We need our own delivery drone for the city routes: an electric multirotor that carries small, dense parcels (lab samples, medicine, spare parts) between our stations. We'll fly the machines ourselves and pay for every repair, so a broken arm or foot must be a job for our own technicians with hand tools. One person has to change the battery without any tools. Plan on 100 a year. It's a middle-priced machine: cost matters, but grounded aircraft cost us more.

It carries 4 kg, in a box that takes a 190 x 150 x 60 mm parcel, and hovers for 20 minutes with that load. Our chargers are for 44.4 V packs. The station opening is 2.1 m across. On the table, two guide rails 20 mm high, with 350 mm between their inner faces, steer the feet, and a lift brings the box up from below. The box must stay on if power fails, and hold three times its payload in a gust. Take-off mass has to stay under 25 kg for our permit. If one motor quits it must still fly to a landing, and if everything quits over a street it must come down slowly. It should survive touching down at 1.5 m/s on two feet. It works outdoors in rain, from frost to 40 °C, finds the pad, sees obstacles, and stays visible and reachable all the way.

We're a small sheet-metal and machining shop with nylon powder printing. We can't laminate carbon, and at this volume a mould only pays for pieces that we use several of per aircraft.

**Design reasoning**

**What the loads come to**

The mass budget is 12.8 kg ready to fly with an empty box, so 16.8 kg with payload. Without carbon laminate I don't trust it: adding up metal, nylon and wiring points to about 15 kg empty and 19 kg loaded. I size everything for 19 kg, or 186 N.

- Hover: 186 / 6 = 31 N a rotor, if there are six.
- Hard landing: 0.5 x 19 x 1.5² = 21 J, or 10.7 J in each of two feet.
- Cargo: three times 4 kg is 120 N on the box's rim.

**Six rotors inside a 2.1 m opening**

Four rotors can't balance the aircraft once one stops. Eight can, but inside 2.1 m, with 76 mm between discs, they shrink to about 526 mm, where six could have 649 mm. That is 12% less disc area, with two more arms to repair. Six it is.

I take stock 22 inch folding propellers, 564 mm over the tips, on a 640 mm radius. The aircraft is then 1,844 mm across and has 128 mm a side for landing error. Neighbours turn opposite ways, so with one motor dead and the opposite one idling, the other four still balance in yaw.

**Motors sized by the failure, not the hover**

I estimate propeller torque at 0.026 m times thrust, to be proved on a thrust stand. Hover needs 31 x 0.026 = 0.8 N m. Four rotors carrying 186 N need 47 N and 1.2 N m each, and that sets the continuous rating. The 1.65 N m peak gives 64 N a rotor, twice the weight in all. The motors drive the propellers directly, so there is no gearbox to service.

Hover takes 2.58 kW. A 44.4 V, 25 Ah pack holds 1,110 Wh; using 80% of it gives 888 / 2,580 = 0.34 h, or 20 minutes. At full throttle six controllers draw 6 x 32 = 192 A, so the pack must give 200 A for 10 s. That is a purchase condition.

**Battery over cargo**

Pack and box are each about 250 mm long. End to end, the box would sit some 125 mm off centre, and delivering 4 kg would move the centre of mass by 4 x 125 / 15 = 33 mm. Stacked, with the box 20 mm forward, it moves 5 mm. So the pack slides in through the tail above the bay, and the box rises from below between the legs.

This decides the arm roots. A radial rear arm would end 69 mm from the centre line, inside a pack that reaches 81 mm. The rear arms therefore point 20° off the centre line. The front ones point 24° off it, and the motors still stand on a regular hexagon.

**Arms that come off as units**

Each arm is a 25 x 1 mm tube of 6061-T6. Peak thrust acts 436 mm from the outer clamp's face: 64 x 0.436 = 28 N m, and 28,000 / 435 mm³ = 64 MPa, against a yield strength of about 240 MPa. Fatigue at the clamp's edge is still to be tested. A 20 mm tube would also stay below yield, at 104 MPa, but would bend about twice as far, some 9 mm at the motor.

Two slit clamps 55 mm apart grip the tube between a 1.5 mm lower and a 2 mm upper plate. A screw in the inner clamp, where the tube carries almost no bending, keeps the motor upright. The speed controller sits in the pod under its motor, and its aluminium cover sheds heat into the propeller's wash. One harness runs through the tube to two plugs on the power board, so an arm is built and tried on the bench.

**A folded box for a frame**

Two bulkheads and two side frames of 1.5 mm 5052-H32 make a box under the lower plate, with a leg at each corner. Loads run through sheet on edge. 5052 takes the 2 mm inside bends, where 6061-T6 would be likely to crack. A 6 mm bridge over the battery closes the upper plate between the rear arms.

**Feet that fold**

A stiff foot that gives 3 mm would see 10.7 / 0.003 = 3.6 kN on average. Each foot is instead a TPU hoop, 44 mm high with 5 mm walls, whose sides fold outward. I estimate 16 mm of travel and a peak of about 1 kN. The lowest part, the landing camera, is 30 mm up. Across the outer pads the feet measure 344 mm, which leaves 3 mm a side between the rails. Steel bushes let the two screws of each foot tighten on something hard.

**A latch that holds without power**

An electromagnet would drop the box in a power failure. Two spring-loaded 10 mm steel pins snap 6 mm under the box's rim and need power only to let go. A servo 12 mm from each pin pulls it back 10 mm. The horn touches the cross pin at most 15 mm along its arm, so the 1.5 N m stall torque gives at least 1.5 x cos 23° / 0.015 = 92 N, against about 40 N of friction and spring on a dry pin. The horn pushes below the pin's axis and cocks it, so I estimate 1.1 N m dry. The latch is greased.

**Skin and process choices at 100 a year**

The hull is two shells of 1.4 mm polycarbonate, formed over tools and trimmed on a router. They part near the height of the arms, and a sliding ring on each arm holds their ends together. Shapes with many features and one or two copies are sintered PA12, which needs no tool: parachute tub, hatch, leg stubs, latch housings. Moulds go to feet, arm fairings, rings and lamp lenses, at 400 to 600 a year. The cargo box is cut from foam block on the router: it costs more apiece, but a mould would serve only one per aircraft. Plates are laser-cut, and motor mounts and clamps are milled.

**Bought units and wiring**

Bought in are motors, propellers, pack, servos and a 20 kg parachute with its own trigger supply. So are the computer, three cameras, rangefinder, obstacle radar, two-antenna positioning, modem, radio and identity beacon. Lamps sit under the pods. The pack feeds the power board through 4 AWG leads, and each arm has a 14 AWG pair behind a 25 A slow fuse. Either of two 5 V supplies keeps the flight controller alive.

Damp air still enters through the vents, so the power board, the flight controller and the six speed controllers get an acrylic coating. Plugs, solder pads, the port of the flight controller's air-pressure sensor and the faces under the thermal pads are masked, and soldered joints are coated after wiring.

**Assembly and service**

The frame goes together first, then liner, battery receiver, boards, latches, clamps and upper plate. Arms slide in and plug in; parachute, lower shell, legs, battery and upper shell follow.

- Battery: two quarter-turn catches, lift the hatch, press the pawl, pull the pack.
- Foot: two screws.
- Arm: remove the battery, the radar panel, the crown lid and the six screws under it, slide the rings, cut the seam's sealant, lift the upper shell a hand's height and unplug the antennas. Then unplug the arm, cut its cable ties, loosen its clamps and lock screw. The shell's seam must then be sealed again.

**Check against the brief**

- Payload and parcel: met. The box is 217 x 177 mm at its floor and 77 mm high inside. At 3 litres it reaches 4 kg only with dense goods.
- 20 minutes' hover: to be tested. The sum gives 20 minutes, with nothing to spare. A cold or worn pack falls short, so the pack must grow beyond 25 Ah or the hover power come down.
- 44.4 V: met.
- Station: opening met, 1,844 mm in 2,100 mm. Rails: not shown. Unloaded, the feet measure 344 mm; tolerances and their spread under the standing weight must still be worked out against the 3 mm a side. The aircraft must also come down that exactly, unless your rails have a lead-in: do they?
- Box from below, held without power: met. 120 N on the rim: to be tested. A latch that has run quite dry may stall its servo, so greasing is a service item.
- Under 25 kg: met, at 16.8 kg budgeted and about 19 kg expected.
- One motor out: to be tested. The calculated torque is right at the motors' rating, and steering comes on top. Their heating at 40 °C has to be worked out first, and may call for a larger motor.
- All power lost: to be tested. The parachute's 20 kg rating is close to 19 kg. Its maker must still state the sink speed, and whether the trigger fires with the flight controller dead.
- 1.5 m/s on two feet: missed between the rails, otherwise to be tested. The leg stubs are close to their strength, a foot may keep a little set, and the rails hinder its folding: a 44 mm side that folds in the middle and sinks 16 mm moves out √(22² - 14²) = 17 mm, and its pad has 3 mm.
- Rain, frost and 40 °C: to be tested. Joints are sealed, the floor is drained and the boards are coated.
- Finding the pad, obstacles, visibility and contact: equipment fitted, to be tested.
- Battery without tools, feet and arms with hand tools: met.
- Shop limits: missed in part. No carbon is laminated here and the cargo box needs no mould, but the two shells and the bay liner need forming tools for one of each per aircraft.
- Cost: not costed. The parts list has to be priced before release.

**To do next**

None of this is in the model below yet. Items 1 and 2 hold up its release, as do the hover time, the motors' heating and the pricing named above.

1. Turn each foot a quarter, so that its sides fold along the rails, and set it further out to keep 344 mm across the feet. Its load then stands 43 mm outside the side frame instead of 21 mm, about twice the bending, so the stub needs a new seat and must be made stronger.
2. Weigh the first aircraft with a full box. Above 20 kg it needs a larger parachute and tub, which cost hover time.
3. A question for you: will you pay for forming tools for the shells and the liner?

design.py (build123d, millimetres) builds the pieces and their assembly, and ends with product, the parts list, where each made piece names the folder of its shop programs. Its other words: bodies: what moves as one, the first standing still; joins: how the copies of a body hold; joints: a tree, each at 0 in the pose drawn; after: joints that move first; holds_by: the pair that keeps a setting, or hand, or load; stops: copies that meet at the end of a range; followers: pushed along until they touch; springs: their two ends; cables: drawn only; order: each copy with the way it comes from, and how far; show: about six seconds of the product at work; comes_out: pulls right out; bends: pressed aside as the other moves; limbs: a latch, tab or flap that bends as part of its piece; carries: the load of its use; yearly: how many are made in a year; spec: the ratings, loads, sizes and flows of such a product; aside: pushed off its place meanwhile; drives: what moves each axis; tools: tool points with their payload; balances: it walks, flies, swims or balances; harnesses: wires and cables with their ends, holds and runs, cut to length. Part 1 of 4:

FILE: design.py
"""Six-rotor delivery drone. The nose points to -x; the origin lies on the pad under the centre of the rotors."""

import functools
import math

from build123d import *


# Rotors: bearing from the centre, heading of the arm, heading of the blades, 1 for anticlockwise
STATIONS = [(30, 20, 68, 1), (90, 90, 105, -1), (150, 156, 140, 1), (210, 204, 88, -1), (270, 270, 114, 1), (330, 340, 137, -1)]
ROTOR_RADIUS = 640
ARM_Z = 230

# Hull waterlines: height, nose x, tail x, half width, fullness (2 is an ellipse)
WATERLINES = [
    (48, -270, 240, 150, 3.9),
    (62, -284, 256, 159, 3.7),
    (90, -303, 286, 170, 3.3),
    (125, -324, 320, 180, 3),
    (160, -337, 344, 189, 2.75),
    (195, -328, 349, 198, 2.68),
    (230, -303, 326, 205, 2.88),
    (256, -268, 292, 195, 2.7),
    (277, -222, 254, 168, 2.4),
    (292, -173, 200, 140, 2.3),
    (302, -130, 144, 116, 2.15),
    (309, -98, 98, 98, 2),
]
FLOOR_Z, CROWN_Z = WATERLINES[0][0], WATERLINES[-1][0]
WALL = 1.4
BOND = 0.15  # glue line
BACKING = 4.2  # depth of the frames and splices under the outer skin
TAPE_W, TAPE_T, TAPE_SQUEEZE, TAPE_INSET = 3, 1.5, 0.5, 0.4  # sponge tape under panels and hatch
SPLICE_LAP = 13  # under each shell
SEAM = 0.5  # gap round panels and hatch
SHOULDER_R, SHOULDER_LENGTH = 23, 250
SHOULDER_ROOT_R = {"side": 41, "corner": 35}
SHOULDER_BLENDS = [(0, 55), (-230, 38), (230, 31)]  # x of the side, front and rear pair, radius
ARCH = [(-196, 30), (-155, 112), (112, 112), (163, 30)]  # x, z
ARCH_R, ARCH_FOOT_R, BILGE_R = 30, 14, 8
NOSE_PARTING = [(127, 163), (136, 208), (182, ARM_Z)]  # y, z: the seam follows the widest line
TAIL_PARTING = [(102, 188), (144, 214), (198, ARM_Z)]
SADDLE_X, SADDLE_R = 200, 10
CROWN_OPENING, CROWN_SCREW_R = 166, 90.3  # six screws under the lid draw the crown down on the tub
FLOOR_VENTS, FLOOR_VENT = [(-206, -26), (-206, 26), (212, 0)], (40, 11)  # air for the computer, and drains

# Nose panels: half width and height of the lower and the upper edge, corner radius
CAMERA_PANEL = ((104, 60), (129, 154), 34)
RADAR_PANEL = ((120, 160), (116, 216), 22)
CAMERA_PANEL_SCREWS = [(0, 149), (52, 149), (102, 143), (114, 110), (93, 72), (33, 65)]  # y, z
RADAR_PANEL_SCREWS = [(50, 165), (108, 170), (104, 206), (50, 211)]
LUG_T = 2  # lugs of cameras and radar
LEDGE, LAP = 10, 7.5  # the nose frame under a panel, and under the shell
EYE_Y, EYE_Z, EYE_X, EYE_D = 59, 122, -325, 17
CAMERA_X, CAMERA_SCREW_Y = -303, 15  # seat of the cameras
RADAR_X, RADAR_Z, RADAR_SCREW_Y = -306, 188, 36

# Battery hatch
HATCH_X, HATCH_HALF, HATCH_R = 155, 92, 24
CATCH_X, CATCH_Y = 175, 31
CATCH_BOSS, CAM_TOP = -4.4, -6  # under the skin; the ring between boss and cam is squeezed by a fifth
CAM_T, CAM_W, CAM_REACH, CAM_SQUARE = 0.8, 6, 23, 5.2
CAM_PRELOAD, CAM_RIDGE, CATCH_LUG, CATCH_TURN = 0.2, 0.4, 3, 90

# Tail cowl
COWL_X, COWL_HALF, COWL_Z, COWL_WALL = 348, 72, (104, 166), 1.6
VENT_Y, VENT_Z, VENT_D, BUTTON_DEPTH = (-40, 0, 40), 124, 24, 18

# Legs
LEG_CENTRE, LEG_HALF_PITCH, FOOT_Y = -15, 227, 135
FOOT_L, FOOT_W, FOOT_H, FOOT_WALL, FOOT_DRAFT = 30, 68, 44, 5, 0.5
KNEE_Z, KNEE_R = 17, 17  # the pad is hollowed to the moulding's wall, and folds there
FOOT_SCREW_Y, FOOT_ACCESS_D = 8, 8.5
FOOT_BUSH_D, FOOT_BUSH_BORE, FOOT_BUSH_L, FOOT_BUSH_CHAMFER = 7, 4.3, 4.5, 0.4
FOOT_FLANGE_D, FOOT_FLANGE_T, FOOT_HOLE = 12, 1.2, 6.8
STUB_X = {-1: (-263, -152), 1: (116, 231)}
STUB_Y, STUB_TOP, STUB_R = (64, 167), 82, 26

# Arm, along x from its motor's axis and in z from its own axis
TUBE_D, TUBE_WALL, TUBE_X = 25, 1, (-503, -48)
CLAMP_X = (-440, -495)
CLAMP_T, CLAMP_W, CLAMP_BELOW, CLAMP_ABOVE, CLAMP_SLIT, CLAMP_BOLT_Y = 8, 40, 28, 16, 1, 16
CLAMP_BORE, CLAMP_PIN_Y, CLAMP_PIN_DEPTH, CLAMP_NOTCH = 25.05, 10, 10, 13  # the drawn tube slides in until the slit is shut
LOCK_X = CLAMP_X[1]  # the screw that keeps the motor upright enters the tube where it isn't bent
CABLE_BUSH_X, CABLE_BUSH_D, CABLE_BUSH_BORE, CABLE_BUSH_T = (-53, -194, -335, -476), 25, 6, 8
RING_X, RING_D, RING_FLUTES = (-290, -276), 51, 18
RING_BORE, RING_LIP, SHELL_END, RING_SEAL_X, RING_SEAL_D = 47.2, (-283.5, -282), -285, -281.7, 38
RING_TRAVEL = RING_X[1] - RING_LIP[1]
FAIRING = [(-276, 21.5), (-180, 18.5), (-93, 14.3)]  # x, radius
FAIRING_WALL = 1.4
SOCKET_X, SOCKET_D, SOCKET_BORE, SOCKET_SCREW_X, CABLE_PORT_D = (-93, -36), 31, 25.2, -80, 16
POD_D, POD_Z, POD_ROOM_D, DECK_T, POD_CHAMFER, NECK_R = 68, (-14, 11), 64.6, 2.5, 2.5, 10.2
POD_SCREW_R, POD_BOSS_R, POD_THREAD, POD_DRILL = 27, 4.5, 9, 12
ESC_D, ESC_TOP, BOARD_T = 62, -8.5, 1.6
LEAD_X, LEAD_PITCH, SUPPLY_X, SUPPLY_PITCH, LEAD_HOLE, LEAD_PORT_D = 22, 10, -11, 6, 2.4, 10  # motor and supply leads
COVER_T, COVER_CHAMFER, COVER_POST_D = 1.5, 0.8, 7
FET_X, HEAT_PAD = 6, (12, 38, 4)  # the transistors lie under the board, on a pad against the cover
LENS_X, LENS_SIZE, LENS_H = 21, (14, 28), 6

# Motor and propeller
MOTOR_D, MOTOR_BOLT_CIRCLE, MOTOR_PILOT = 67, 32, 20
MAGNET_Z, BELL_TOP, SEAT_Z = (19, 31), 40, 43
STATOR_D, STACK_Z, TOOTH_ROOT_D, TOWER_D, BEARING_Z = 60, (17, 33), 44, 22, (12, 30)
AIR_GAP, MAGNET_T, REBATE_D = 0.3, 1.4, 65  # the magnets reach into rebates in base and bell
MOTOR_BOSS_D = MOTOR_BOLT_CIRCLE + 7
HUB_H, ROOT_T, CAP_T, CAP_CHAMFER = 9.5, 4.5, 4.5, 1.2
WASHER_H, PIVOT_D, PIVOT_PLAY = 0.6, 8, 0.2
HUB_R, HUB_END_R, HUB_BOSS, PIVOT_X, HUB_SCREW_Y = 13, 9, 19, 20, 7.5
# Blade from its pivot: x, leading edge y and z, trailing edge y and z, thickness
BLADE_SHANK = [(4.5, 8, -0.9, -8, -0.9, 4), (14, 9.5, -1.1, -10.5, -1.7, 4.5), (28, 14, 1.4, -20, -5.2, 4.7), (46, 18, 4.5, -33, -11.5, 4.2)]
BLADE_SPAN = [BLADE_SHANK[-1], (90, 19, 6, -30, -6, 3.8), (140, 17, 6.3, -25, -1.5, 3.1), (190, 13, 6, -20, 1.3, 2.4), (235, 8, 5.5, -15, 2.8, 1.8), (262, 1, 4.7, -12, 3.4, 1.3)]
TRAILING_EDGE = 0.8
FOLD = (-94, 97)  # back and forward, until the shank meets the hub's boss

# Antennas, from the top of the pedestal
ANTENNA_Y, ANTENNA_Z = 224, 272
MAST_LEAN, MAST_H, MAST_SECTION = 20, 58, (25, 12)
MAST_FOOT, MAST_SCREWS = (46, 22, 3), [(-16, 3), (16, 3)]
RADOME_D, DISH_H, RADOME_H, COAX_HOLE = 62, 7, 12, 7
MAST_FLARE, PEDESTAL_SPIGOT = 8, (20, 12)  # the spigot places the pedestal in the shell

# Frame
PLATE_T, UPPER_T = 1.5, 2
DECK_Z = ARM_Z - CLAMP_BELOW
UNDER_DECK = DECK_Z - PLATE_T
TOP_Z = ARM_Z + CLAMP_ABOVE + UPPER_T
LOWER_PLATE = [(-250, 100), (-222, 132), (-150, 166), (-46, 170), (-23, 207), (23, 207), (46, 178), (139, 192), (162, 146), (192, 132), (220, 100)]
UPPER_PLATE = [(-146, 92), (-169, 122), (-150, 164), (-80, 150), (-23, 168), (-23, 207), (23, 207), (23, 168), (139, 192), (156, 149)]
UPPER_PLATE += [(120, 92), (30, 92), (18, 104), (-10, 104), (-22, 92), (-70, 92), (-92, 80), (-100, 56)]  # round the battery, with a notch for the bridle
LOWER_WINDOWS = [(-189, 0, 82, 150), (-66, 0, 108, 152), (49, 0, 74, 152), (155, 0, 94, 152), (-62, 148, 42, 22), (54, 150, 46, 30), (0, 174, 20, 32), (115, 160, 28, 26), (-128, 142, 24, 17)]  # x, y, length, width
UPPER_WINDOWS = [(48, 142, 44, 28), (0, 174, 24, 34), (-126, 130, 28, 22), (117, 160, 26, 26)]
BRIDGE_X, BRIDGE_T, BRIDGE_SCREW_Y, BRIDGE_THREAD = 110, 6, (98, 114), 8
BRIDGE, BRIDGE_SLOT = [(86, 22), (86, 0), (121, 0), (121, 11), (80, 40)], (44, 8, 50, 31)  # y, height; length, width, pitch, height
CLINCH_HOLE, CLINCH_EDGE, WASHER_T = {3: 4.2, 4: 5.4}, {3: 6, 4: 7}, 0.8

# Two bulkheads and two side frames make a box under the lower plate, with a leg at each corner; x counts from the legs' centre
BULKHEAD_X, SIDE_Y = 207, 114
BEND_R, TAB_RELIEF, TAB_HOLE = 2, 7, 10  # a tab's screws stand so far from the web
FRAME_Z = (FLOOR_Z + WALL, UNDER_DECK)
WEB_Z = (FRAME_Z[0] + TAB_RELIEF, FRAME_Z[1] - TAB_RELIEF)
BULKHEAD_TOP_TAB, BULKHEAD_FOOT_TAB = (67, 106, [94]), (62, 90, [75])  # from, to, screws
CORNER_SCREW_Z = [67, 125, 183]
BULKHEAD_WINDOWS = [(76, 129, 44, 108), (0, 148, 44, 68)]  # y, z, width, height
BULKHEAD_TIES = [(103, 168), (103, 116)]
SIDE_TOP_TABS, SIDE_FOOT_TAB, SIDE_MIDDLE_TAB = [(92, 132, [110]), (160, 200, [180])], (187, 222, [195, 214]), (-52, 52, [-42, 42])
SIDE_ARCH = [(110, 150), (150, 125), (SIDE_FOOT_TAB[0], 58)]
SIDE_WINDOWS, LEG_WINDOW = [(0, 181, 54, 20), (70, 172, 52, 20)], [(158, 176), (158, 150), (196, 88), (204, 88), (204, 176)]
MODULES = {"Modem": (165, 44, 16), "Radio": (133, 30, 12), "Beacon": (101, 18, 10), "Compass": (71, 15, 10)}  # height, half screw pitch, depth
COMPUTER_Z, COMPUTER_SIZE, COMPUTER_HOLES = 135, (98, 72, 28), (88, 60)
BRACKET_Z, BRACKET_SCREW = 62, (30, 74)  # underside of the shelf; y, z
DOWN_CAMERA, DOWN_CAMERA_D = (-246, 0), 38
RANGEFINDER, RANGEFINDER_SIZE = (-243, 46), (18, 28)
SENSOR_HOLES = [(0, -10), (0, 10)]

# Boards
PDB_X, PDB_SIZE, PDB_T, PDB_HOLES, PDB_LIFT = -189, (110, 136), 2, (96, 84), 6.5
FC_SIZE, FC_HOLES, DAMPER_H = (76, 72), (66, 62), 16
FC_X = PDB_X - 12
PDB_Z = DECK_Z + PDB_LIFT
FC_Z = PDB_Z + PDB_T + DAMPER_H
VOLTS, HOVER_AMPS, PEAK_AMPS = 44.4, 9.6, 32  # each rotor: with full payload, and at its controller's limit
COMPUTER_AMPS = 1.8  # at 12 V, with the three cameras and the modem on its USB
FEED_X, FEED_PITCH, FEED_HOLE = 40, 14, 7
DRIVE_SOCKETS, DRIVE_SOCKET_Y = [(-7, 1), (-40, 1), (26, 1), (26, -1), (-40, -1), (-7, -1)], 61  # x on the power board and side, by rotor
BOARD_LINKS = [
    ["+5VA", "GND", "M1", "M2", "M3", "TLM", "ISENSE", "SERVO1", "PIN1", "BOX1", "GND"],
    ["+5VB", "GND", "M4", "M5", "M6", "VSENSE", "SERVO2", "PIN2", "BOX2", "TXC", "RXC"],
]
PORTS = {
    "J3": ["+5VG", "TXG", "RXG", "GND"],  # positioning receiver
    "J4": ["+5VP", "FIRE", "GND"],  # parachute
    "J5": ["SAFE", "GND", "+5VS", "BUZZ"],  # arming button and sounder
    "J6": ["+5VR", "TXR", "RXR", "GND", "+5VI", "TXB", "RXB", "GND", "+5VM", "SCL", "SDA", "GND"],  # radio, beacon and compass
    "J7": ["+5VO", "TXO", "RXO", "GND"],  # obstacle radar
    "J8": ["+5VH", "SCL", "SDA", "GND"],  # rangefinder
}
GNSS_X, GNSS_SIZE, GNSS_SCREW_Y = -123, (36, 56, 13), 20

# Battery
BATTERY_X, BATTERY_SIZE, CASE_WALL, TRAY_T = 40, (250, 162, 63), 1.6, 3
PACK_SIZE = (232, 156, 58)
BATTERY_Z = DECK_Z + TRAY_T
PLUG_Z, PLUG_SIZE, SOCKET_SCREW_Y = 32, (24, 12), 22
SOCKET_FLOAT = 1  # the socket hangs on two stock grommets
GROMMET_D, GROMMET_HOLE, GROMMET_BORE, GROMMET_PANEL, GROMMET_FLANGE = 12, 8, 5, 1.5, 1.8
GROMMET_H = GROMMET_PANEL + 2 * GROMMET_FLANGE
PAD_SIZE, SPONGE_T, SPONGE_GAP, FELT_T, FELT_GAP = (30, 12), 5, 3.5, 3, 2.4
WALL_X, OVERTRAVEL = (-SPONGE_GAP - 8, -SPONGE_GAP), 1  # the receiver's wall, from the front of the pack
SPONGE_Y, SPONGE_Z, FELT_Z = 18, (12, 47), 16
RAIL_RIB = (2.5, 3)
TRAY_SCREW_X, TRAY_SCREW_Y, FUNNEL = (-60, 130), 92, 4
PAWL_TIP, PAWL_ROOT, PAWL_W, PAWL_T, PAWL_RISE, PAWL_SWING = BATTERY_X + BATTERY_SIZE[0] / 2, 214, 30, 2.5, 3.5, 4.6

# Parachute but for its lid
TUB_D, TUB_Z, TUB_WALL, TUB_POSTS, POST_H = 168, 269.5, 1.6, (90, 202), 20
TUB_MOUTH, TUB_FLANGE_D, TRIGGER_Z = 162, 190, 280
SNAP_L, SNAP_T, SNAP_BARB, SNAP_PRELOAD = 16, 1.6, 1.2, 0.4
CANOPY_D, BRIDLE_X, BRIDLE_SLOT, BRIDLE_LEAN = 156, 4, 30, 22  # the bridle stands over the centre of mass
EYE_NUT = (12, 6.5, 22, 13, 12.5)  # base across and high, ring outside and inside, height of its centre
GASKET_D, GASKET_T, GASKET_GAP = (CROWN_OPENING, 174), 3, 2.2
LID_D, LID_T, LID_GROOVE, LID_Z = 190, 2.7, 68, CROWN_Z + 0.5  # it sits on the tub's neck, clear of the shell

# Cargo bay and latch
BAY_X, BAY_SIZE, BAY_Z, BAY_R, BAY_DRAFT, LINER_WALL = -20, (269, 229), (100.5, 196), 18, 2.6, 1
LINER_SCREWS = [(-132, -76), (-132, 76), (90, -98), (90, 98)]
BOX_SIZE, BOX_WALL, BOX_DRAFT, BOX_LID_T, RIM_W = (238, 198), 8, 1.5, 6, 8
CEILING_Z = BAY_Z[1] - LINER_WALL
BOX_TOP = CEILING_Z - SPONGE_GAP  # the pads give 1.5 more while the pins snap in
PIN_Z, PIN_D, PIN_Y, PIN_RAMP, STROKE = 178, 10, (101, 157), 8, 10
RAMP_ANGLE, RIM_LEAD = 35, 4  # the pins' ramps and the rim's lead-in lean so far off the box's way
RAMP_SLOPE = math.tan(math.radians(RAMP_ANGLE))
DOWEL_Y, SPRING_L, SPRING_FREE, SPRING_D, SPRING_WIRE = 133, 24, 32, 8.5, 0.7
LATCH_Y, LATCH_POST_Y = (116, PIN_Y[1] + SPRING_L + 4), (122, 164)
SERVO_AT, HORN_ANGLE, HORN_SWING = (-12, DOWEL_Y, 146), -22.1, 45
SERVO_EARS = [(x, y) for x in (-14.65, 34.85) for y in (-5, 5)]  # standard servo case
BOX_SENSOR, PIN_SENSOR_X, PIN_SENSOR_Z, SENSOR_L = (-16, 187), 2.5, 169.5, 20
LINER_HOLES = [(0, PIN_Z, PIN_D + 2), (*BOX_SENSOR, 7)]  # x, z, diameter

# Cable ties pass through a pair of slots: x, y, heading of the cable
LOWER_TIES = [(x, y * side, 0) for side in (-1, 1) for x, y in ((-166, 85), (-114, 85), (-32, 91.5), (22, 91.5), (-190, 98), (-132, 95), (-80, 107))]
UPPER_TIES = [(x, y * side, heading * side) for side in (-1, 1) for x, y, heading in ((-130, 80, 35), (-62, 116, 0), (70, 118, 0), (-115, 86, 0))]

# Sockets of the bought units: plug, mouth, way out, row of pins
RECESSES = {"JST GH 3": (5.2, 4.4, 3), "JST GH 4": (6.4, 4.4, 3), "JST XH 4": (12.6, 6, 5), "USB-C": (9, 3.3, 6.5)}
SMA_JACK = (6.35, 4.6, 8)  # 1/4-36 barrel, bore, length
SOCKETS = {
    "Mission computer": [
        ("JST XH 4", (0, COMPUTER_SIZE[1] / 2, 12), (0, 1, 0), (1, 0, 0)),
        *[("USB-C", (side * COMPUTER_SIZE[0] / 2, y, 14), (side, 0, 0), (0, 1, 0)) for side, y in ((-1, 12), (1, 12), (-1, -24), (-1, -5))],
    ],
    "Positioning receiver": [
        ("JST GH 4", (-GNSS_SIZE[0] / 2, 10, 7), (-1, 0, 0), (0, 1, 0)),
        *[("SMA", (0, side * (GNSS_SIZE[1] / 2 + SMA_JACK[2]), 7.5), (0, side, 0), (1, 0, 0)) for side in (1, -1)],
    ],
    "Modem": [("USB-C", (-49, 0, 9), (-1, 0, 0), (0, 1, 0))],
    "Radio": [("JST GH 4", (35, 0, 6), (1, 0, 0), (0, 1, 0))],
    "Beacon": [("JST GH 4", (23, 0, 5), (1, 0, 0), (0, 1, 0))],
    "Compass": [("JST GH 4", (20, 0, 5), (1, 0, 0), (0, 1, 0))],
    "Eye camera": [("JST GH 4", (11, 0, 0), (1, 0, 0), (0, 1, 0))],
    "Radar": [("JST GH 4", (8, 0, 0), (1, 0, 0), (0, 1, 0))],
    "Down camera": [("JST GH 4", (0, 0, 0), (0, 0, -1), (1, 0, 0))],
    "Rangefinder": [("JST GH 4", (0, 0, 0), (0, 0, -1), (1, 0, 0))],
    "Parachute": [("JST GH 3", (-CANOPY_D / 2, 0, TRIGGER_Z - TUB_Z - TUB_WALL), (-1, 0, 0), (0, 1, 0))],
}

BOTTOM = (Align.CENTER, Align.CENTER, Align.MIN)
TOP = (Align.CENTER, Align.CENTER, Align.MAX)


# ---- Places and plain shapes


def polar(radius, degrees):
    return radius * math.cos(math.radians(degrees)), radius * math.sin(math.radians(degrees))


def corners(length, width, x=0):
    return [(x + i * length / 2, j * width / 2) for i in (-1, 1) for j in (-1, 1)]


def both_sides(half):
    """A closed outline in plan from its +y half."""
    return [(x, -y) for x, y in half] + half[::-1]


def block(x0, x1, y0, y1, z0, z1):
    return Solid.make_box(x1 - x0, y1 - y0, z1 - z0, Plane((x0, y0, z0)))


def rod(diameter, start, end):
    way = Vector(end) - Vector(start)
    return Solid.make_cylinder(diameter / 2, way.length, Plane(start, z_dir=way))


def largest(builder):
    return Part([builder.solids().sort_by(SortBy.VOLUME)[-1]])


ARMS = [Pos(*polar(ROTOR_RADIUS, bearing), ARM_Z) * Rot(0, 0, heading) for bearing, heading, _, _ in STATIONS]
ANTENNAS = [Rot(0, 0, turn) * Pos(0, ANTENNA_Y, ANTENNA_Z) for turn in (0, 180)]
BULKHEADS = [Pos(LEG_CENTRE, 0) * Rot(0, 0, turn) * Pos(BULKHEAD_X, 0) for turn in (180, 0)]
SIDE_FRAMES = [Pos(LEG_CENTRE, 0) * Rot(0, 0, turn) * Pos(0, SIDE_Y) for turn in (0, 180)]
LATCHES = [Pos(BAY_X, 0) * Rot(0, 0, turn) for turn in (0, 180)]
CLAMPS = [arm * Pos(x, 0, 0) for arm in ARMS for x in CLAMP_X]


def plan(place, x, y):
    """Where a point of a placed piece lies in plan."""
    return tuple((place * Pos(x, y)).position)[:2]


CLAMP_BOLTS = [plan(clamp, 0, side * CLAMP_BOLT_Y) for side in (-1, 1) for clamp in CLAMPS]  # the later twelve cross the slits
CLAMP_PINS = [plan(clamp, 0, side * CLAMP_PIN_Y) for clamp in CLAMPS for side in (-1, 1)]
LOCK_SCREWS = [plan(arm, LOCK_X, 0) for arm in ARMS]
BRIDGE_SCREWS = [(BRIDGE_X, side * y) for y in BRIDGE_SCREW_Y for side in (-1, 1)]
FLANGE_SCREWS = [plan(bulkhead, TAB_HOLE, side * y) for bulkhead in BULKHEADS for side in (-1, 1) for y in BULKHEAD_TOP_TAB[2]]
SIDE_TAB_SCREWS = [(side * x, PLATE_T + TAB_HOLE) for _, _, (x,) in SIDE_TOP_TABS for side in (-1, 1)] + [(x, -TAB_HOLE) for x in SIDE_MIDDLE_TAB[2]]
FLANGE_SCREWS += [plan(frame, *screw) for frame in SIDE_FRAMES for screw in SIDE_TAB_SCREWS]
CORNER_SCREWS = [bulkhead * Pos(TAB_HOLE, side * SIDE_Y, z) * Rot(-90 * side, 0, 0) for bulkhead in BULKHEADS for side in (-1, 1) for z in CORNER_SCREW_Z]
EYE_NUTS = [(BRIDLE_X, side * (SIDE_Y - TAB_HOLE)) for side in (-1, 1)]
LATCH_SCREWS = [plan(latch, 0, y) for latch in LATCHES for y in LATCH_POST_Y]
PDB_SCREWS = corners(*PDB_HOLES, PDB_X)
TRAY_SCREWS = [(x, side * TRAY_SCREW_Y) for x in TRAY_SCREW_X for side in (-1, 1)]
PLATE_NUTS = CLAMP_BOLTS + TRAY_SCREWS
STUB_SCREWS = [plan(bulkhead, TAB_HOLE, side * y) for bulkhead in BULKHEADS for side in (-1, 1) for y in BULKHEAD_FOOT_TAB[2]]
STUB_SCREWS += [plan(frame, side * x, -TAB_HOLE) for frame in SIDE_FRAMES for side in (-1, 1) for x in SIDE_FOOT_TAB[2]]
CROWN_SCREWS = [polar(CROWN_SCREW_R, 60 * k) for k in range(6)]
SENSOR_SCREWS = [(x + dx, y + dy) for x, y in (DOWN_CAMERA, RANGEFINDER) for dx, dy in SENSOR_HOLES]
POD_SCREWS = [polar(POD_SCREW_R, 45 + 90 * k) for k in range(4)]
MOTOR_SCREWS = [polar(MOTOR_BOLT_CIRCLE / 2, 45 + 90 * k) for k in range(4)]
PIVOTS = [(PIVOT_X, 0), (-PIVOT_X, 0)]
SUPPLY_LEADS = [(SUPPLY_X, side * SUPPLY_PITCH / 2) for side in (-1, 1)]
MOTOR_LEADS = [(LEAD_X, k * LEAD_PITCH) for k in (-1, 0, 1)]


# ---- The hull, from which shells, panels and frames are cut


def waterline(z, nose, tail, half_width, fullness, count=32):
    points = []
    for k in range(count):
        c, s = polar(1, 360 * k / count)
        r = (abs(c) ** fullness + abs(s) ** fullness) ** (-1 / fullness)
        points.append(Vector((nose + tail) / 2 + (tail - nose) / 2 * r * c, half_width * r * s, z))
    return points


@functools.cache
def fuselage(inset):
    """The loft through the waterlines, so far under the outer skin."""
    lines = [waterline(*row) for row in WATERLINES]
    sections = []
    for below, line, above in zip(lines[:1] + lines, lines, lines[1:] + lines[-1:]):
        points = []
        for k, point in enumerate(line):
            up = sum((step.normalized() for step in (point - below[k], above[k] - point) if step.length), Vector())
            moved = point - (line[(k + 1) % len(line)] - line[k - 1]).cross(up).normalized() * inset
            if line is below or line is above:  # floor and crown stay flat
                moved += up * ((point.Z + (inset if line is below else -inset) - moved.Z) / up.Z)
            points.append(moved)
        sections.append(Wire([Edge.make_spline(points, periodic=True, parameters=list(range(len(points) + 1)))]))
    return Solid.make_loft(sections)


def shoulder(root_radius, inset):
    """A cone on an arm's axis, with a blunt tip inside the root ring that is trimmed off."""
    end = RING_X[0] + 8
    tip_radius = SHOULDER_R - (root_radius - SHOULDER_R) * 8 / SHOULDER_LENGTH
    root = RING_X[0] - SHOULDER_LENGTH
    with BuildPart() as cone:
        with BuildSketch(Plane.XZ):
            Polygon((root, 0), (end + 6, 0), (end + 6, 6), (end, tip_radius - inset), (root, root_radius - inset), align=None)
        revolve(axis=Axis.X)
    return cone.part


def arch(inset):
    with BuildPart() as tunnel:
        with BuildSketch(Plane.XZ) as outline:
            Polygon(*ARCH[::-1], align=None)
            fillet(outline.vertices().group_by(Axis.Y)[-1], ARCH_R)
            if inset:
                offset(amount=inset)
        extrude(amount=250, both=True)
    return tunnel.part


@functools.cache
def hull(inset):
    """The fuselage with its six shoulders blended in."""
    cones = [arm * shoulder(SHOULDER_ROOT_R["corner" if station[0] % 90 else "side"], inset) for arm, station in zip(ARMS, STATIONS)]
    body = fuselage(inset).fuse(*cones).solid()
    for x, radius in SHOULDER_BLENDS:
        roots = body.edges().filter_by(GeomType.BSPLINE).filter_by_position(Axis.Z, ARM_Z - 60, ARM_Z + 60)
        body = body.fillet(radius + inset, roots.filter_by_position(Axis.X, x - 110, x + 110))
    return body


@functools.cache
def arched_hull(inset):
    """The hull with the arch through its belly and the bilge rounded."""
    body = hull(inset).cut(arch(inset)).solid()
    body = body.fillet(ARCH_FOOT_R - inset, body.edges().filter_by(Axis.Y).group_by(Axis.Z)[0])
    side = body.faces().sort_by(SortBy.AREA)[-1]
    return body.fillet(BILGE_R - inset, [edge for edge in side.edges() if edge.bounding_box().max.Z < ARCH[1][1] + 5])


def above_parting(nose=NOSE_PARTING):
    """All that lies over the seam between the shells: level with the arms, with a saddle at nose and tail."""
    with BuildPart() as room:
        add(block(-400, 400, -400, 400, ARM_Z, 400))
        for way, half in ((-1, nose), (1, TAIL_PARTING)):
            with BuildSketch(Plane.YZ.offset(way * SADDLE_X)) as saddle:
                Polygon(*half, *[(-y, z) for y, z in half[::-1]], align=None)
                fillet(saddle.vertices().filter_by_position(Axis.Y, 0, ARM_Z - 1), SADDLE_R)
            extrude(amount=way * (400 - SADDLE_X))
    return room.part


def panel_outline(panel, grow=0):
    (low_y, low_z), (high_y, high_z), radius = panel
    with BuildSketch() as outline:
        Polygon((-low_y, low_z), (low_y, low_z), (high_y, high_z), (-high_y, high_z), align=None)
        fillet(outline.vertices(), radius)
        if grow:
            offset(amount=grow)
    return outline.sketch


def through_nose(outline):
    return Solid.extrude((Plane.YZ.offset(-240) * outline).face(), (-120, 0, 0))


def hatch_outline(grow=0):
    with BuildSketch() as outline:
        with Locations((HATCH_X + 130, 0)):
            RectangleRounded(260 + 2 * grow, 2 * (HATCH_HALF + grow), HATCH_R + grow)
    return outline.sketch


def through_tail(outline, z):
    return Solid.extrude((Pos(0, 0, z) * outline).face(), (0, 0, 150))


def bay_outline(grow=0):
    with BuildSketch() as outline:
        with Locations((BAY_X, 0)):
            RectangleRounded(BAY_SIZE[0] + 2 * grow, BAY_SIZE[1] + 2 * grow, BAY_R + grow)
    return outline.sketch


def belly_openings():
    with BuildSketch() as openings:
        add(bay_outline(0.3))
        with Locations(DOWN_CAMERA):
            Circle(DOWN_CAMERA_D / 2 + SEAM)
        with Locations(RANGEFINDER):
            RectangleRounded(*(size + 2 * SEAM for size in RANGEFINDER_SIZE), 5.5)
        with Locations(FLOOR_VENTS):
            SlotOverall(*FLOOR_VENT, rotation=90)
    return openings.sketch


def skin(region, outer, inner):
    """The layer of the hull between two depths, within a region."""
    return (hull(outer) & region).cut(hull(inner))


def tape_track(outline, shape, play=0):
    """The band that the sponge tape covers, just inside the edge of a panel or the hatch."""
    return outline(*shape, play - TAPE_INSET) - outline(*shape, -TAPE_INSET - TAPE_W - play)


def tape_layer(region):
    top = WALL + BOND - TAPE_SQUEEZE
    return skin(region, top, top + TAPE_T)


def on_skin(start, way):
    """The place where a line from outside meets the skin, with z square to it."""
    point, normal = min(fuselage(0).faces().sort_by(SortBy.AREA)[-1].find_intersection_points(Axis(start, way)), key=lambda hit: (hit[0] - Vector(start)).length)
    return Plane(point, x_dir=Vector(0, 1, 0).cross(normal), z_dir=normal).location


def panel_screws(half):
    return [on_skin((-400, y, z), (1, 0, 0)) for y, z in half + [(-y, z) for y, z in half if y]]


CAMERA_PANEL_PLACES = panel_screws(CAMERA_PANEL_SCREWS)
RADAR_PANEL_PLACES = panel_screws(RADAR_PANEL_SCREWS)
CATCHES = [on_skin((CATCH_X, side * CATCH_Y, 400), (0, 0, -1)) for side in (-1, 1)]
SHOULDER_TIPS = [arm * rod(RING_D + 10, (SHELL_END, 0, 0), (SHELL_END + 20, 0, 0)) for arm in ARMS]


# ---- Shells, panels and what is bonded to them


def make_upper_shell():
    with BuildPart() as shell:
        add(skin(above_parting(), 0, WALL))
        add(SHOULDER_TIPS, mode=Mode.SUBTRACT)
        add(through_nose(panel_outline(RADAR_PANEL, SEAM)), mode=Mode.SUBTRACT)
        add(through_tail(hatch_outline(SEAM), 170), mode=Mode.SUBTRACT)
        with BuildSketch(Plane.XY.offset(ARM_Z)):
            Circle(CROWN_OPENING / 2)
            with Locations(CROWN_SCREWS):
                Circle(1.8)
            with Locations((0, ANTENNA_Y), (0, -ANTENNA_Y)):
                SlotOverall(*PEDESTAL_SPIGOT)
        extrude(amount=100, mode=Mode.SUBTRACT)
    return shell.part


def make_lower_shell():
    with BuildPart() as shell:
        add(arched_hull(0))
        add(Pos(0, 0, -BOND) * above_parting(), mode=Mode.SUBTRACT)
        add(arched_hull(WALL), mode=Mode.SUBTRACT)
        add(SHOULDER_TIPS, mode=Mode.SUBTRACT)
        for panel in (CAMERA_PANEL, RADAR_PANEL):
            add(through_nose(panel_outline(panel, SEAM)), mode=Mode.SUBTRACT)
        extrude(belly_openings(), amount=130, mode=Mode.SUBTRACT)
        add([rod(4.5, (x, y, 0), (x, y, FLOOR_Z + 5)) for x, y in STUB_SCREWS], mode=Mode.SUBTRACT)
        add([rod(VENT_D, (280, y, VENT_Z), (360, y, VENT_Z)) for y in VENT_Y], mode=Mode.SUBTRACT)
    return shell.part


@functools.cache
def seam_splice(x0, x1):
    """A strip behind the seam, between two shoulders: bonded to the lower shell, it locates the upper one"""
    with BuildPart() as splice:
        add(skin(block(x0, x1, 175, 240, ARM_Z - SPLICE_LAP, ARM_Z + SPLICE_LAP), WALL + BOND, BACKING))
    return largest(splice)


def other_hand(piece):
    with BuildPart() as mirrored:
        add(piece.mirror(Plane.XZ))
    return mirrored.part


def make_splice_front_right():
    return seam_splice(-230, -50)


def make_splice_front_left():
    return other_hand(make_splice_front_right())


def make_splice_rear_right():
    return seam_splice(65, 175)


def make_splice_rear_left():
    return other_hand(make_splice_rear_right())


def make_nose_frame():
    """The ledge and screw bosses behind both nose panels"""
    with BuildSketch() as outline:
        add([panel_outline(panel, LAP) for panel in (CAMERA_PANEL, RADAR_PANEL)])
        with Locations([(side * (NOSE_PARTING[0][0] + 16.5), NOSE_PARTING[0][1] + 50) for side in (-1, 1)]):  # the upper shell passes here on its way down
            Rectangle(40, 100, mode=Mode.SUBTRACT)
        add([panel_outline(panel, -LEDGE) for panel in (CAMERA_PANEL, RADAR_PANEL)], mode=Mode.SUBTRACT)
    with BuildPart() as frame:
        add(skin(through_nose(outline.sketch), WALL + BOND, BACKING))
        add([tape_layer(through_nose(tape_track(panel_outline, [panel], 0.2))) for panel in (CAMERA_PANEL, RADAR_PANEL)], mode=Mode.SUBTRACT)
        with Locations(CAMERA_PANEL_PLACES + RADAR_PANEL_PLACES):
            add(rod(6, (0, 0, -2.5), (0, 0, -7.5)))
            add(rod(1.75, (0, 0, 0), (0, 0, -8)), mode=Mode.SUBTRACT)
    return frame.part


def panel_seal(panel):
    with BuildPart() as tape:
        add(tape_layer(through_nose(tape_track(panel_outline, [panel]))))
    return tape.part


def make_camera_panel():
    with BuildPart() as panel:
        add(skin(through_nose(panel_outline(CAMERA_PANEL)), 0, WALL + BOND))
        for side in (-1, 1):
            eye = Plane((0, side * EYE_Y, EYE_Z), x_dir=(1, 0, 0), z_dir=(0, -1, 0))
            with BuildPart(mode=Mode.PRIVATE) as blister:
                with BuildSketch(eye):
                    with BuildLine():
                        Polyline((EYE_X + 26, 27), (EYE_X + 26, 0), (EYE_X, 0), (EYE_X, 10.5))
                        Spline((EYE_X, 10.5), (EYE_X + 3, 13.5), (EYE_X + 13, 17.5), (EYE_X + 26, 27))
                    make_face()
                revolve(axis=Axis(eye.origin, (1, 0, 0)))
            add(blister.part.cut(fuselage(WALL / 2)))
            with Locations((0, side * EYE_Y, EYE_Z)):
                add(rod(EYE_D + 3.6, (EYE_X + 1, 0, 0), (CAMERA_X, 0, 0)))
                for y in (-CAMERA_SCREW_Y, CAMERA_SCREW_Y):
                    post = rod(6, (-340, y + side * EYE_Y, EYE_Z), (CAMERA_X, y + side * EYE_Y, EYE_Z)) & fuselage(WALL / 2)
                    add(Pos(0, -side * EYE_Y, -EYE_Z) * post)
                    add(rod(1.75, (CAMERA_X - 7, y, 0), (CAMERA_X, y, 0)), mode=Mode.SUBTRACT)
                add(rod(EYE_D + 0.4, (-340, 0, 0), (CAMERA_X, 0, 0)), mode=Mode.SUBTRACT)
        with Locations(CAMERA_PANEL_PLACES):
            Cylinder(1.25, 6, mode=Mode.SUBTRACT)
    return panel.part


def make_radar_panel():
    with BuildPart() as panel:
        add(skin(through_nose(panel_outline(RADAR_PANEL)), 0, WALL + BOND))
        for y in (-RADAR_SCREW_Y, RADAR_SCREW_Y):
            add(rod(7, (-340, y, RADAR_Z), (RADAR_X, y, RADAR_Z)) & fuselage(WALL / 2))
            add(rod(1.75, (RADAR_X - 7, y, RADAR_Z), (RADAR_X, y, RADAR_Z)), mode=Mode.SUBTRACT)
        with Locations(RADAR_PANEL_PLACES):
            Cylinder(1.25, 6, mode=Mode.SUBTRACT)
    return panel.part


def make_hatch_frame():
    """The ledge under the hatch. Each cam climbs a ramp, passes a ridge and stays bent behind it"""
    sill, seat = TAIL_PARTING[0][1], CAM_TOP - CAM_PRELOAD
    edge = -CAM_W / 2 - 0.1
    with BuildSketch() as outline:
        add(hatch_outline(10))
        add(hatch_outline(-6), mode=Mode.SUBTRACT)
    with BuildPart() as pad:
        with BuildSketch(Plane.YZ.offset(-CAM_REACH - 3)):
            Polygon((8, -2.8), (-13, -2.8), (-13, CAM_TOP + 0.8), (edge - 2, seat - CAM_RIDGE), (edge - 1, seat - CAM_RIDGE), (edge, seat), (8, seat), align=None)
        extrude(amount=9)
    with BuildPart() as frame:
        add(skin(through_tail(outline.sketch, sill + 3), WALL + BOND, BACKING))
        add([catch * pad.part for catch in CATCHES])
        add(skin(block(HATCH_X - 9, HATCH_X - 5, HATCH_R - HATCH_HALF, HATCH_HALF - HATCH_R, ARM_Z, CROWN_Z), BACKING - 1, 2 * BACKING + 1))  # rib behind the pads
        add(tape_layer(through_tail(tape_track(hatch_outline, [], 0.2), sill)), mode=Mode.SUBTRACT)
    return frame.part


def make_hatch_seal():
    """It is open at the sill, where water runs down the tail to the drain"""
    with BuildPart() as tape:
        add(tape_layer(through_tail(tape_track(hatch_outline, []), TAIL_PARTING[0][1] + 3)))
    return tape.part


def make_hatch():
    sill = TAIL_PARTING[0][1]
    with BuildPart() as hatch:
        add(skin(through_tail(hatch_outline(), sill + SEAM), 0, WALL + BOND))
        add((fuselage(WALL / 2) & block(300, 400, -31, 31, sill + SEAM, sill + 11)).cut(fuselage(3)))
        add((fuselage(WALL + 0.4) & block(300, 400, -30, 30, sill - 6, sill + 10)).cut(fuselage(BACKING)))  # tongue behind the sill
        with Locations(CATCHES):
            add(rod(20, (0, 0, CATCH_BOSS), (0, 0, 0.4)))
            Cylinder(4.15, 20, mode=Mode.SUBTRACT)
            add(rod(14, (0, 0, -1.8), (0, 0, 1)) & block(-CATCH_LUG / 2, 8, -CATCH_LUG / 2, 8, -2, 1), mode=Mode.SUBTRACT)  # its walls stop the knob's lug
    return hatch.part


def make_catch_knob():
    """Its grip points the way the cam does: forward when shut."""
    half = CAM_SQUARE / 2
    with BuildPart() as knob:
        add(rod(18, (0, 0, 0.4), (0, 0, 2.4)))
        fillet(knob.edges().sort_by(Axis.Z)[-1], 1.2)
        with BuildSketch(Plane.XY.offset(2)):
            Polygon(*both_sides([(-7.5, 0.5), (3, 2.2), (7, 2.2)]), align=None)
        extrude(amount=4)
        chamfer(knob.edges().filter_by(Axis.Y).group_by(Axis.Z)[-1], 2)
        add(rod(7.8, (0, 0, CAM_TOP), (0, 0, 1)))
        add(block(0, 6.4, -CATCH_LUG / 2, CATCH_LUG / 2, -1.4, 1))
        add(block(-half, half, -half, half, CAM_TOP - CAM_T, CAM_TOP))  # drives the cam
        add(rod(2.3, (0, 0, -10), (0, 0, 0)), mode=Mode.SUBTRACT)
    return knob.part


def make_catch_cam():
    """A leaf spring: it pulls the hatch down with 13 N, and takes 40 N to pass the ridge"""
    with BuildPart() as cam:
        with BuildSketch() as flat:
            Circle(6.5)
            SlotCenterPoint(((CAM_W / 2 - CAM_REACH) / 2, 0), (0, 0), CAM_W)
            fillet(flat.vertices().filter_by_position(Axis.X, -7, -5), 4)
            Rectangle(CAM_SQUARE + 0.1, CAM_SQUARE + 0.1, mode=Mode.SUBTRACT)
        extrude(amount=CAM_T)
    return cam.part


def make_tail_cowl():
    """A hood over the tail vents, slotted underneath; it carries the arming button and the sounder."""
    low, high = COWL_Z
    with BuildPart() as cowl:
        for inset, mode in ((0, Mode.ADD), (COWL_WALL, Mode.SUBTRACT)):
            hood = block(270, COWL_X - inset, inset - COWL_HALF, COWL_HALF - inset, low + inset, high - inset)
            hood = hood.fillet(22 - inset, hood.edges().filter_by(Axis.Z).group_by(Axis.X)[-1])
            add(hood.fillet(5 - inset, [edge for edge in hood.edges().group_by(Axis.Z)[0] if edge.center().X > 271]), mode=mode)
        add(fuselage(-BOND), mode=Mode.SUBTRACT)
        with BuildSketch(Plane.XY.offset(low)):
            with Locations((326, 0)):
                with GridLocations(0, 9, 1, 11):
                    SlotOverall(26, 4)
        extrude(amount=2, mode=Mode.SUBTRACT)
        add([rod(12.3, (COWL_X - 5, y, VENT_Z), (COWL_X, y, VENT_Z)) for y in VENT_Y[1:]], mode=Mode.SUBTRACT)
    return largest(cowl)


# ---- Legs


@functools.cache
def leg_stub(way):
    """The boot on a right-hand corner of the belly; its tongue lies under the corner of the frame."""
    (x0, x1), (y0, y1) = STUB_X[way], STUB_Y
    with BuildPart() as stub:
        with BuildSketch(Plane.XY.offset(FOOT_H)):
            with Locations(((x0 + x1) / 2, (y0 + y1) / 2)):
                RectangleRounded(x1 - x0, y1 - y0, STUB_R)
        extrude(amount=STUB_TOP - FOOT_H)
        fillet(stub.edges().group_by(Axis.Z)[-1], 12)
        fillet(stub.edges().group_by(Axis.Z)[0], 4)
        with BuildSketch(Plane.XY.offset(FLOOR_Z + 0.5)):  # hollow on both sides of the foot's seat
            with Locations(((x0 + x1) / 2, (y0 + y1) / 2)):
                RectangleRounded(x1 - x0 - 5, y1 - y0 - 5, STUB_R - 2.5)
            with Locations((LEG_CENTRE + way * LEG_HALF_PITCH, FOOT_Y)):
                Rectangle(12, 200, mode=Mode.SUBTRACT)
            with Locations((LEG_CENTRE, FOOT_Y)):
                Rectangle(2 * LEG_HALF_PITCH - 104, 200, mode=Mode.SUBTRACT)
        extrude(amount=STUB_TOP - FLOOR_Z - 9, mode=Mode.SUBTRACT)
        add(arch(0), mode=Mode.SUBTRACT)
        add(fuselage(-BOND), mode=Mode.SUBTRACT)
        with Locations([(x, y, FOOT_H) for x, y in STUB_SCREWS if x * way > 0 and y > 0]):
            Cylinder(6, FLOOR_Z - FOOT_H, align=BOTTOM)  # lands that bridge the glue line
            Cylinder(2.25, 20, mode=Mode.SUBTRACT)
        with Locations([(LEG_CENTRE + way * LEG_HALF_PITCH, FOOT_Y + side * FOOT_SCREW_Y, FOOT_H) for side in (-1, 1)]):
            Cylinder(2.5, 9.5, align=BOTTOM, mode=Mode.SUBTRACT)  # M4 heat-set inserts
    return largest(stub)


def make_stub_front_right():
    return leg_stub(-1)


def make_stub_front_left():
    return other_hand(leg_stub(-1))


def make_stub_rear_right():
    return leg_stub(1)


def make_stub_rear_left():
    return other_hand(leg_stub(1))


def foot_moulding():
    half = FOOT_W / 2
    with BuildSketch() as bow:
        Polygon((-half, 0), (half - 2, 0), (half - 4, FOOT_H), (4 - half, FOOT_H), align=None)
        fillet(bow.vertices().group_by(Axis.Y)[-1], 18)
    with BuildSketch() as window:
        with Locations((half - FOOT_WALL - KNEE_R, KNEE_Z)):
            Circle(KNEE_R)
        Rectangle(FOOT_W, 2 * FOOT_WALL, mode=Mode.SUBTRACT)
        offset(bow.sketch, -FOOT_WALL, mode=Mode.ADD)
        fillet(window.vertices().group_by(Axis.Y)[0], 2.5)
    with BuildSketch() as outline:
        add(bow.sketch)
        fillet(outline.vertices().group_by(Axis.Y)[0], 5)
        Polygon((half - 8, 0), (half + 3, 0), (half + 3, 5), (half, 7), (half, 26), (half - 2, 28), (half - 8, 28), align=None)
    with BuildPart() as foot:
        extrude(outline.sketch, amount=FOOT_L / 2, taper=FOOT_DRAFT)
        extrude(window.sketch, amount=FOOT_L / 2, taper=-FOOT_DRAFT, mode=Mode.SUBTRACT)
    with BuildPart() as hoop:
        add(Plane.YZ * foot.part)
        mirror(about=Plane.YZ)
        with BuildSketch(Plane.YZ):  # rib over the outer haunch
            with BuildLine():
                Polyline((half - 16, FOOT_H - 0.5), (half - 16, FOOT_H - 3), (half - 8, FOOT_H - 9), (half - 5, 25), (half - 0.5, 25))
                RadiusArc((half - 0.5, 25), (half - 16, FOOT_H - 0.5), -17)
            make_face()
        extrude(amount=1.5, both=True)
    return hoop.part


def make_foot():
    """An elastomer hoop whose sides fold outward on landing; the pad on its outer side runs along the station's guide."""
    with BuildPart() as foot:
        add(foot_moulding())
        with GridLocations(0, 2 * FOOT_SCREW_Y, 1, 2):
            Cylinder(FOOT_HOLE / 2, FOOT_H + 1, align=BOTTOM, mode=Mode.SUBTRACT)
            Cylinder(FOOT_ACCESS_D / 2, FOOT_H, mode=Mode.SUBTRACT)  # way in for screw and driver
    return foot.part


def make_foot_bush():
    """The screw tightens it on the insert, and its flange holds the hoop's crown; z = 0 is the screw's seat"""
    with BuildPart() as bush:
        Cylinder(FOOT_FLANGE_D / 2, FOOT_FLANGE_T, align=BOTTOM)
        Cylinder(FOOT_BUSH_D / 2, FOOT_FLANGE_T + FOOT_BUSH_L, align=BOTTOM)
        chamfer(bush.edges().sort_by(Axis.Z)[-1], FOOT_BUSH_CHAMFER)
        Hole(FOOT_BUSH_BORE / 2)
    return bush.part

# ---- Antennas


@functools.cache
def make_pedestal_right():
    with BuildPart() as spigot:
        with BuildSketch():
            SlotOverall(*(size - 0.5 for size in PEDESTAL_SPIGOT))
        extrude(amount=-22)
    with BuildPart() as pedestal:
        for z, grow in ((0, 1), (-22, 10)):
            with BuildSketch(Plane.XY.offset(z)):
                SlotOverall(MAST_FOOT[0] + grow, MAST_FOOT[1] + grow)
        loft()
        add(ANTENNAS[0].inverse() * hull(-BOND), mode=Mode.SUBTRACT)
        add(spigot.part.cut(ANTENNAS[0].inverse() * hull(WALL)))
        with BuildSketch():
            SlotOverall(2 * COAX_HOLE, COAX_HOLE)
        extrude(amount=-30, mode=Mode.SUBTRACT)
        with Locations(MAST_SCREWS):
            Cylinder(2, 7, align=TOP, mode=Mode.SUBTRACT)  # M3 heat-set inserts
    return largest(pedestal)


def make_pedestal_left():
    return other_hand(make_pedestal_right())


def make_antenna_mast():
    length, width, thick = MAST_FOOT
    with BuildPart() as mast:
        add(rod(RADOME_D, (0, MAST_LEAN, MAST_H), (0, MAST_LEAN, MAST_H + DISH_H)))
        fillet(mast.edges().sort_by(Axis.Z)[0], DISH_H - 1)
        add(rod(RADOME_D - 3.5, (0, MAST_LEAN, MAST_H + DISH_H), (0, MAST_LEAN, MAST_H + DISH_H + 2)))  # spigot for the radome
        add(rod(RADOME_D - 8, (0, MAST_LEAN, MAST_H + 3), (0, MAST_LEAN, MAST_H + 20)), mode=Mode.SUBTRACT)
        with BuildSketch():
            SlotOverall(length, width)
        extrude(amount=thick)
        for y, z in ((0, 1), (MAST_LEAN, MAST_H + 1)):
            with BuildSketch(Plane((0, y, z))):
                SlotOverall(*MAST_SECTION)
        loft()
        for drop, grow in ((MAST_FLARE + 2, -0.2), (MAST_FLARE / 2, 1.5), (0, MAST_FLARE)):  # the stem flares into the dish
            with BuildSketch(Plane((0, MAST_LEAN * (1 - drop / MAST_H), MAST_H + 1 - drop))):
                SlotOverall(*(size + grow for size in MAST_SECTION))
        loft()
        for y, z in ((0, 0), (MAST_LEAN, MAST_H + 3)):
            with BuildSketch(Plane((0, y, z))):
                SlotOverall(2 * COAX_HOLE, COAX_HOLE)
        loft(mode=Mode.SUBTRACT)
        with Locations(MAST_SCREWS):
            Cylinder(1.6, 10, mode=Mode.SUBTRACT)
            add(rod(6.5, (0, 0, MAST_H - 1), (0, 0, MAST_H + 4)), mode=Mode.SUBTRACT)  # drain and way in for the driver
    return mast.part


def make_radome():
    with BuildPart() as radome:
        for inset, mode in ((0, Mode.ADD), (1.6, Mode.SUBTRACT)):
            cap = rod(RADOME_D - 2 * inset, (0, 0, 0), (0, 0, RADOME_H - inset))
            add(cap.fillet(9.5 - inset, [cap.edges().sort_by(Axis.Z)[-1]]), mode=mode)
    return radome.part


# ---- Arms


def turned_about_x(*profile):
    with BuildPart() as body:
        with BuildSketch(Plane.XZ):
            Polygon(*profile, align=None)
        revolve(axis=Axis.X)
    return body.part


def make_arm_tube():
    with BuildPart() as tube:
        with BuildSketch(Plane.YZ.offset(TUBE_X[0])):
            Circle(TUBE_D / 2)
            Circle(TUBE_D / 2 - TUBE_WALL, mode=Mode.SUBTRACT)
        extrude(amount=TUBE_X[1] - TUBE_X[0])
        add(rod(3.1, (LOCK_X, 0, 0), (LOCK_X, 0, TUBE_D)), mode=Mode.SUBTRACT)
        add(rod(2.7, (SOCKET_SCREW_X, -TUBE_D, 0), (SOCKET_SCREW_X, TUBE_D, 0)), mode=Mode.SUBTRACT)
    return tube.part


def make_root_ring():
    """A collar that keeps the ends of both shells together; its lip snaps over an O-ring, which presses it home."""
    (x0, x1), (back, front), bore, root = RING_X, RING_LIP, RING_BORE / 2, FAIRING[0][1]
    crest = RING_SEAL_D / 2 + 1.3
    with BuildPart() as ring:
        outside = [(x0, RING_D / 2 - 0.7), (x0 + 1.2, RING_D / 2), (x1 - 1.2, RING_D / 2 - 0.15), (x1, RING_D / 2 - 1.2)]
        lip = [(front, root + 0.9), (front, crest + 0.5), (front - 0.5, crest), (back + 0.5, crest), (back, crest + 0.5), (back, bore)]  # stops on the bush and on the fairing
        add(turned_about_x(*outside, (x1, root + 1), *lip, (x0 + 0.5, bore + 0.1), (x0, bore + 0.4)))
        with BuildSketch(Plane.YZ.offset(x0 + 3)):
            with PolarLocations(RING_D / 2 + 2.4, RING_FLUTES, 5):
                Circle(3.2)
        extrude(amount=x1 - x0, taper=-1, mode=Mode.SUBTRACT)
    return ring.part


def make_shoulder_bush():
    """Carries the shells' ends and the fairing on the tube; the collar's lip lies between its flange and its O-ring"""
    (x0, x1), bore, seat = RING_X, TUBE_D / 2 + 0.15, RING_LIP[0]
    in_shoulder, in_fairing = SHOULDER_R - WALL - 0.6, FAIRING[0][1] - FAIRING_WALL - BOND
    flange = [(SHELL_END + 0.4, in_shoulder), (SHELL_END + 0.4, SHOULDER_R), (seat, SHOULDER_R)]
    groove = [(seat, RING_SEAL_D / 2), (RING_SEAL_X + 1, RING_SEAL_D / 2), (RING_SEAL_X + 1, in_fairing)]
    with BuildPart() as bush:
        add(
            turned_about_x(
                *[(x0 - 6, in_shoulder - 1.6), (x0 - 6, in_shoulder + 0.5), *flange, *groove, (x1, in_fairing), (x1 + 5, in_fairing - 0.15), (x1 + 5, bore + 0.5)],
                *[(x1 + 4.5, bore), (x1 - 5, bore), (x1 - 5, bore + 1.6), (x1 + 3, bore + 2), (x1 + 3, in_fairing - 2.5), (seat - 1, in_fairing - 2.5), (seat - 3, in_shoulder - 1.6)],
            )
        )
    return bush.part


def make_tube_grommet():
    """Keeps the leads off the tube's sawn edge and off the lock screw, whose tip lies in its groove"""
    mouth, seat, flange = TUBE_X[0], TUBE_D / 2 - TUBE_WALL - BOND, TUBE_D / 2 - 0.3
    groove = [(LOCK_X - 2.5, seat), (LOCK_X - 2.5, seat - 2), (LOCK_X + 3, seat - 2)]
    with BuildPart() as grommet:
        add(turned_about_x((mouth - 2, seat - 3), (mouth - 2, flange - 1), (mouth, flange), (mouth, seat), *groove, (LOCK_X + 3, seat - 3)))
        fillet(grommet.edges().filter_by(GeomType.CIRCLE).group_by(Axis.X)[0].sort_by(SortBy.RADIUS)[0], 1.8)
    return grommet.part


def make_cable_bush():
    """A sponge disc that grips the leads and keeps them off the bore"""
    return sleeve(CABLE_BUSH_D, CABLE_BUSH_BORE, CABLE_BUSH_T)


def make_arm_fairing():
    tip, bore = FAIRING[-1][0], TUBE_D / 2 + 0.1
    inside = [(x, r - FAIRING_WALL) for x, r in FAIRING[:-1]] + [(tip - 3, FAIRING[-1][1] - FAIRING_WALL)]
    with BuildPart() as fairing:
        with BuildSketch(Plane.XZ):
            with BuildLine():
                ThreePointArc(*FAIRING)
                Polyline(FAIRING[-1], (tip, bore), (tip - 2, bore), inside[-1])
                ThreePointArc(*inside)
                Line(inside[0], FAIRING[0])
            make_face()
        revolve(axis=Axis.X)
    return fairing.part


def pod_outline(neck_end=SOCKET_X[1]):
    with BuildSketch() as outline:
        Circle(POD_D / 2)
        Rectangle(-neck_end, SOCKET_D + 1, align=(Align.MAX, Align.CENTER))
    return outline.sketch


def pod_room():
    """The room for the speed controller, between its four bosses."""
    with BuildSketch() as room:
        Circle(POD_ROOM_D / 2)
        with PolarLocations(POD_SCREW_R + 5, 4, 45):
            SlotCenterToCenter(10, 2 * POD_BOSS_R, mode=Mode.SUBTRACT)
        fillet(room.vertices().filter_by(lambda v: abs(v.Y) > 1 and math.hypot(v.X, v.Y) > POD_ROOM_D / 2 - 0.1), 3.2)
    return room.sketch


def make_motor_mount():
    (low, high), (mouth, neck), radius = POD_Z, SOCKET_X, SOCKET_D / 2
    with BuildPart() as mount:
        with BuildSketch(Plane.XY.offset(low)) as outline:
            add(pod_outline())
            fillet(outline.vertices().group_by(Axis.X)[1], NECK_R)
        extrude(amount=high - low)
        with BuildSketch(Plane.XZ.rotated((0, 0, -135))):
            Polygon((POD_D / 2 - POD_CHAMFER - 1, high + 1), (POD_D / 2 + 1, high + 1), (POD_D / 2 + 1, high - POD_CHAMFER - 1), align=None)
        revolve(axis=Axis.Z, revolution_arc=270, mode=Mode.SUBTRACT)
        with Locations([(*polar(POD_D / 2 + 1, side * 135), high - POD_CHAMFER - 1.02) for side in (-1, 1)]):  # the chamfer runs out at the neck
            Cone(0, 5, 5, align=BOTTOM, mode=Mode.SUBTRACT)
        add(turned_about_x((mouth, 0), (mouth, FAIRING[-1][1]), (mouth + 6, radius), (neck, radius), (neck, 0)))
        add([block(neck - 0.5, 0, -20, 20, z, z + 10) for z in (high, low - 10)], mode=Mode.SUBTRACT)
        port, bore = CABLE_PORT_D / 2, SOCKET_BORE / 2
        add(turned_about_x((mouth, 0), (mouth, bore + 0.5), (mouth + 0.5, bore), (TUBE_X[1], bore), (TUBE_X[1], bore - 1.3), (neck - 1, bore - 1.3), (neck - 1, port), (-25, port), (-25, 0)), mode=Mode.SUBTRACT)
        add(rod(2.5, (SOCKET_SCREW_X, -20, 0), (SOCKET_SCREW_X, 20, 0)), mode=Mode.SUBTRACT)
        add(rod(POD_ROOM_D, (0, 0, low), (0, 0, ESC_TOP)), mode=Mode.SUBTRACT)
        extrude(Pos(0, 0, ESC_TOP) * pod_room(), amount=high - DECK_T - ESC_TOP, mode=Mode.SUBTRACT)
        with Locations([(x, y, ESC_TOP) for x, y in POD_SCREWS]):
            Cylinder(1.5, POD_THREAD, align=BOTTOM, mode=Mode.SUBTRACT)
            Cylinder(1.25, POD_DRILL, align=BOTTOM, mode=Mode.SUBTRACT)
        with BuildSketch(Plane.XY.offset(high)):  # motor face: four M4 on 32, pilot 20
            Circle(MOTOR_PILOT / 2)
            with Locations(MOTOR_SCREWS):
                Circle(2.25)
            with Locations((LEAD_X, 0)):
                Circle(LEAD_PORT_D / 2)
        extrude(amount=-DECK_T, mode=Mode.SUBTRACT)
    return mount.part


def cover_posts():
    """They press the board to the mount, and their outer ends centre the cover in its bore."""
    reach = POD_ROOM_D / 2 - 0.1 - COVER_POST_D / 2 - POD_SCREW_R
    with BuildSketch() as posts:
        with PolarLocations(POD_SCREW_R + reach / 2, 4, 45):
            SlotCenterToCenter(reach, COVER_POST_D)
    return posts.sketch


def lens_window():
    with BuildSketch() as window:
        with Locations((LENS_X, 0)):
            SlotOverall(LENS_SIZE[1] + 0.3, LENS_SIZE[0] + 0.3, rotation=90)
    return window.sketch


def make_pod_cover():
    """The speed controller's heat sink, in the propeller's wash; z = 0 is its outer face."""
    with BuildPart() as cover:
        Cylinder(POD_D / 2, COVER_T, align=TOP)
        chamfer(cover.edges().sort_by(Axis.Z)[-1], COVER_CHAMFER)
        extrude(cover_posts(), amount=POD_Z[0] - COVER_T - ESC_TOP + BOARD_T)
        extrude(lens_window(), amount=-COVER_T, mode=Mode.SUBTRACT)
        with Locations(POD_SCREWS):
            CounterSinkHole(1.7, 3.36, counter_sink_angle=90)
    return cover.part


def make_lamp_lens():
    width, length = LENS_SIZE
    with BuildPart() as lens:
        with BuildSketch():
            SlotOverall(length, width, rotation=90)
        extrude(amount=-COVER_T - LENS_H, taper=6)
        fillet(lens.edges().group_by(Axis.Z)[0], 2.5)
        with BuildSketch():
            SlotOverall(length + 2, width + 2, rotation=90)
        extrude(amount=1.2)
        with BuildSketch(Plane.XY.offset(1.2)):
            SlotOverall(length - 2.8, width - 2.8, rotation=90)
        extrude(amount=-COVER_T - LENS_H + 0.4, taper=6, mode=Mode.SUBTRACT)
    return lens.part


def clamp_outline():
    with BuildSketch() as outline:
        with Locations((0, -CLAMP_BELOW)):
            Rectangle(CLAMP_W, CLAMP_BELOW + CLAMP_ABOVE, align=(Align.CENTER, Align.MIN))
            chamfer(outline.vertices(), 0.5)
            SlotCenterToCenter(8, CLAMP_NOTCH, rotation=90, mode=Mode.SUBTRACT)
    return outline.sketch
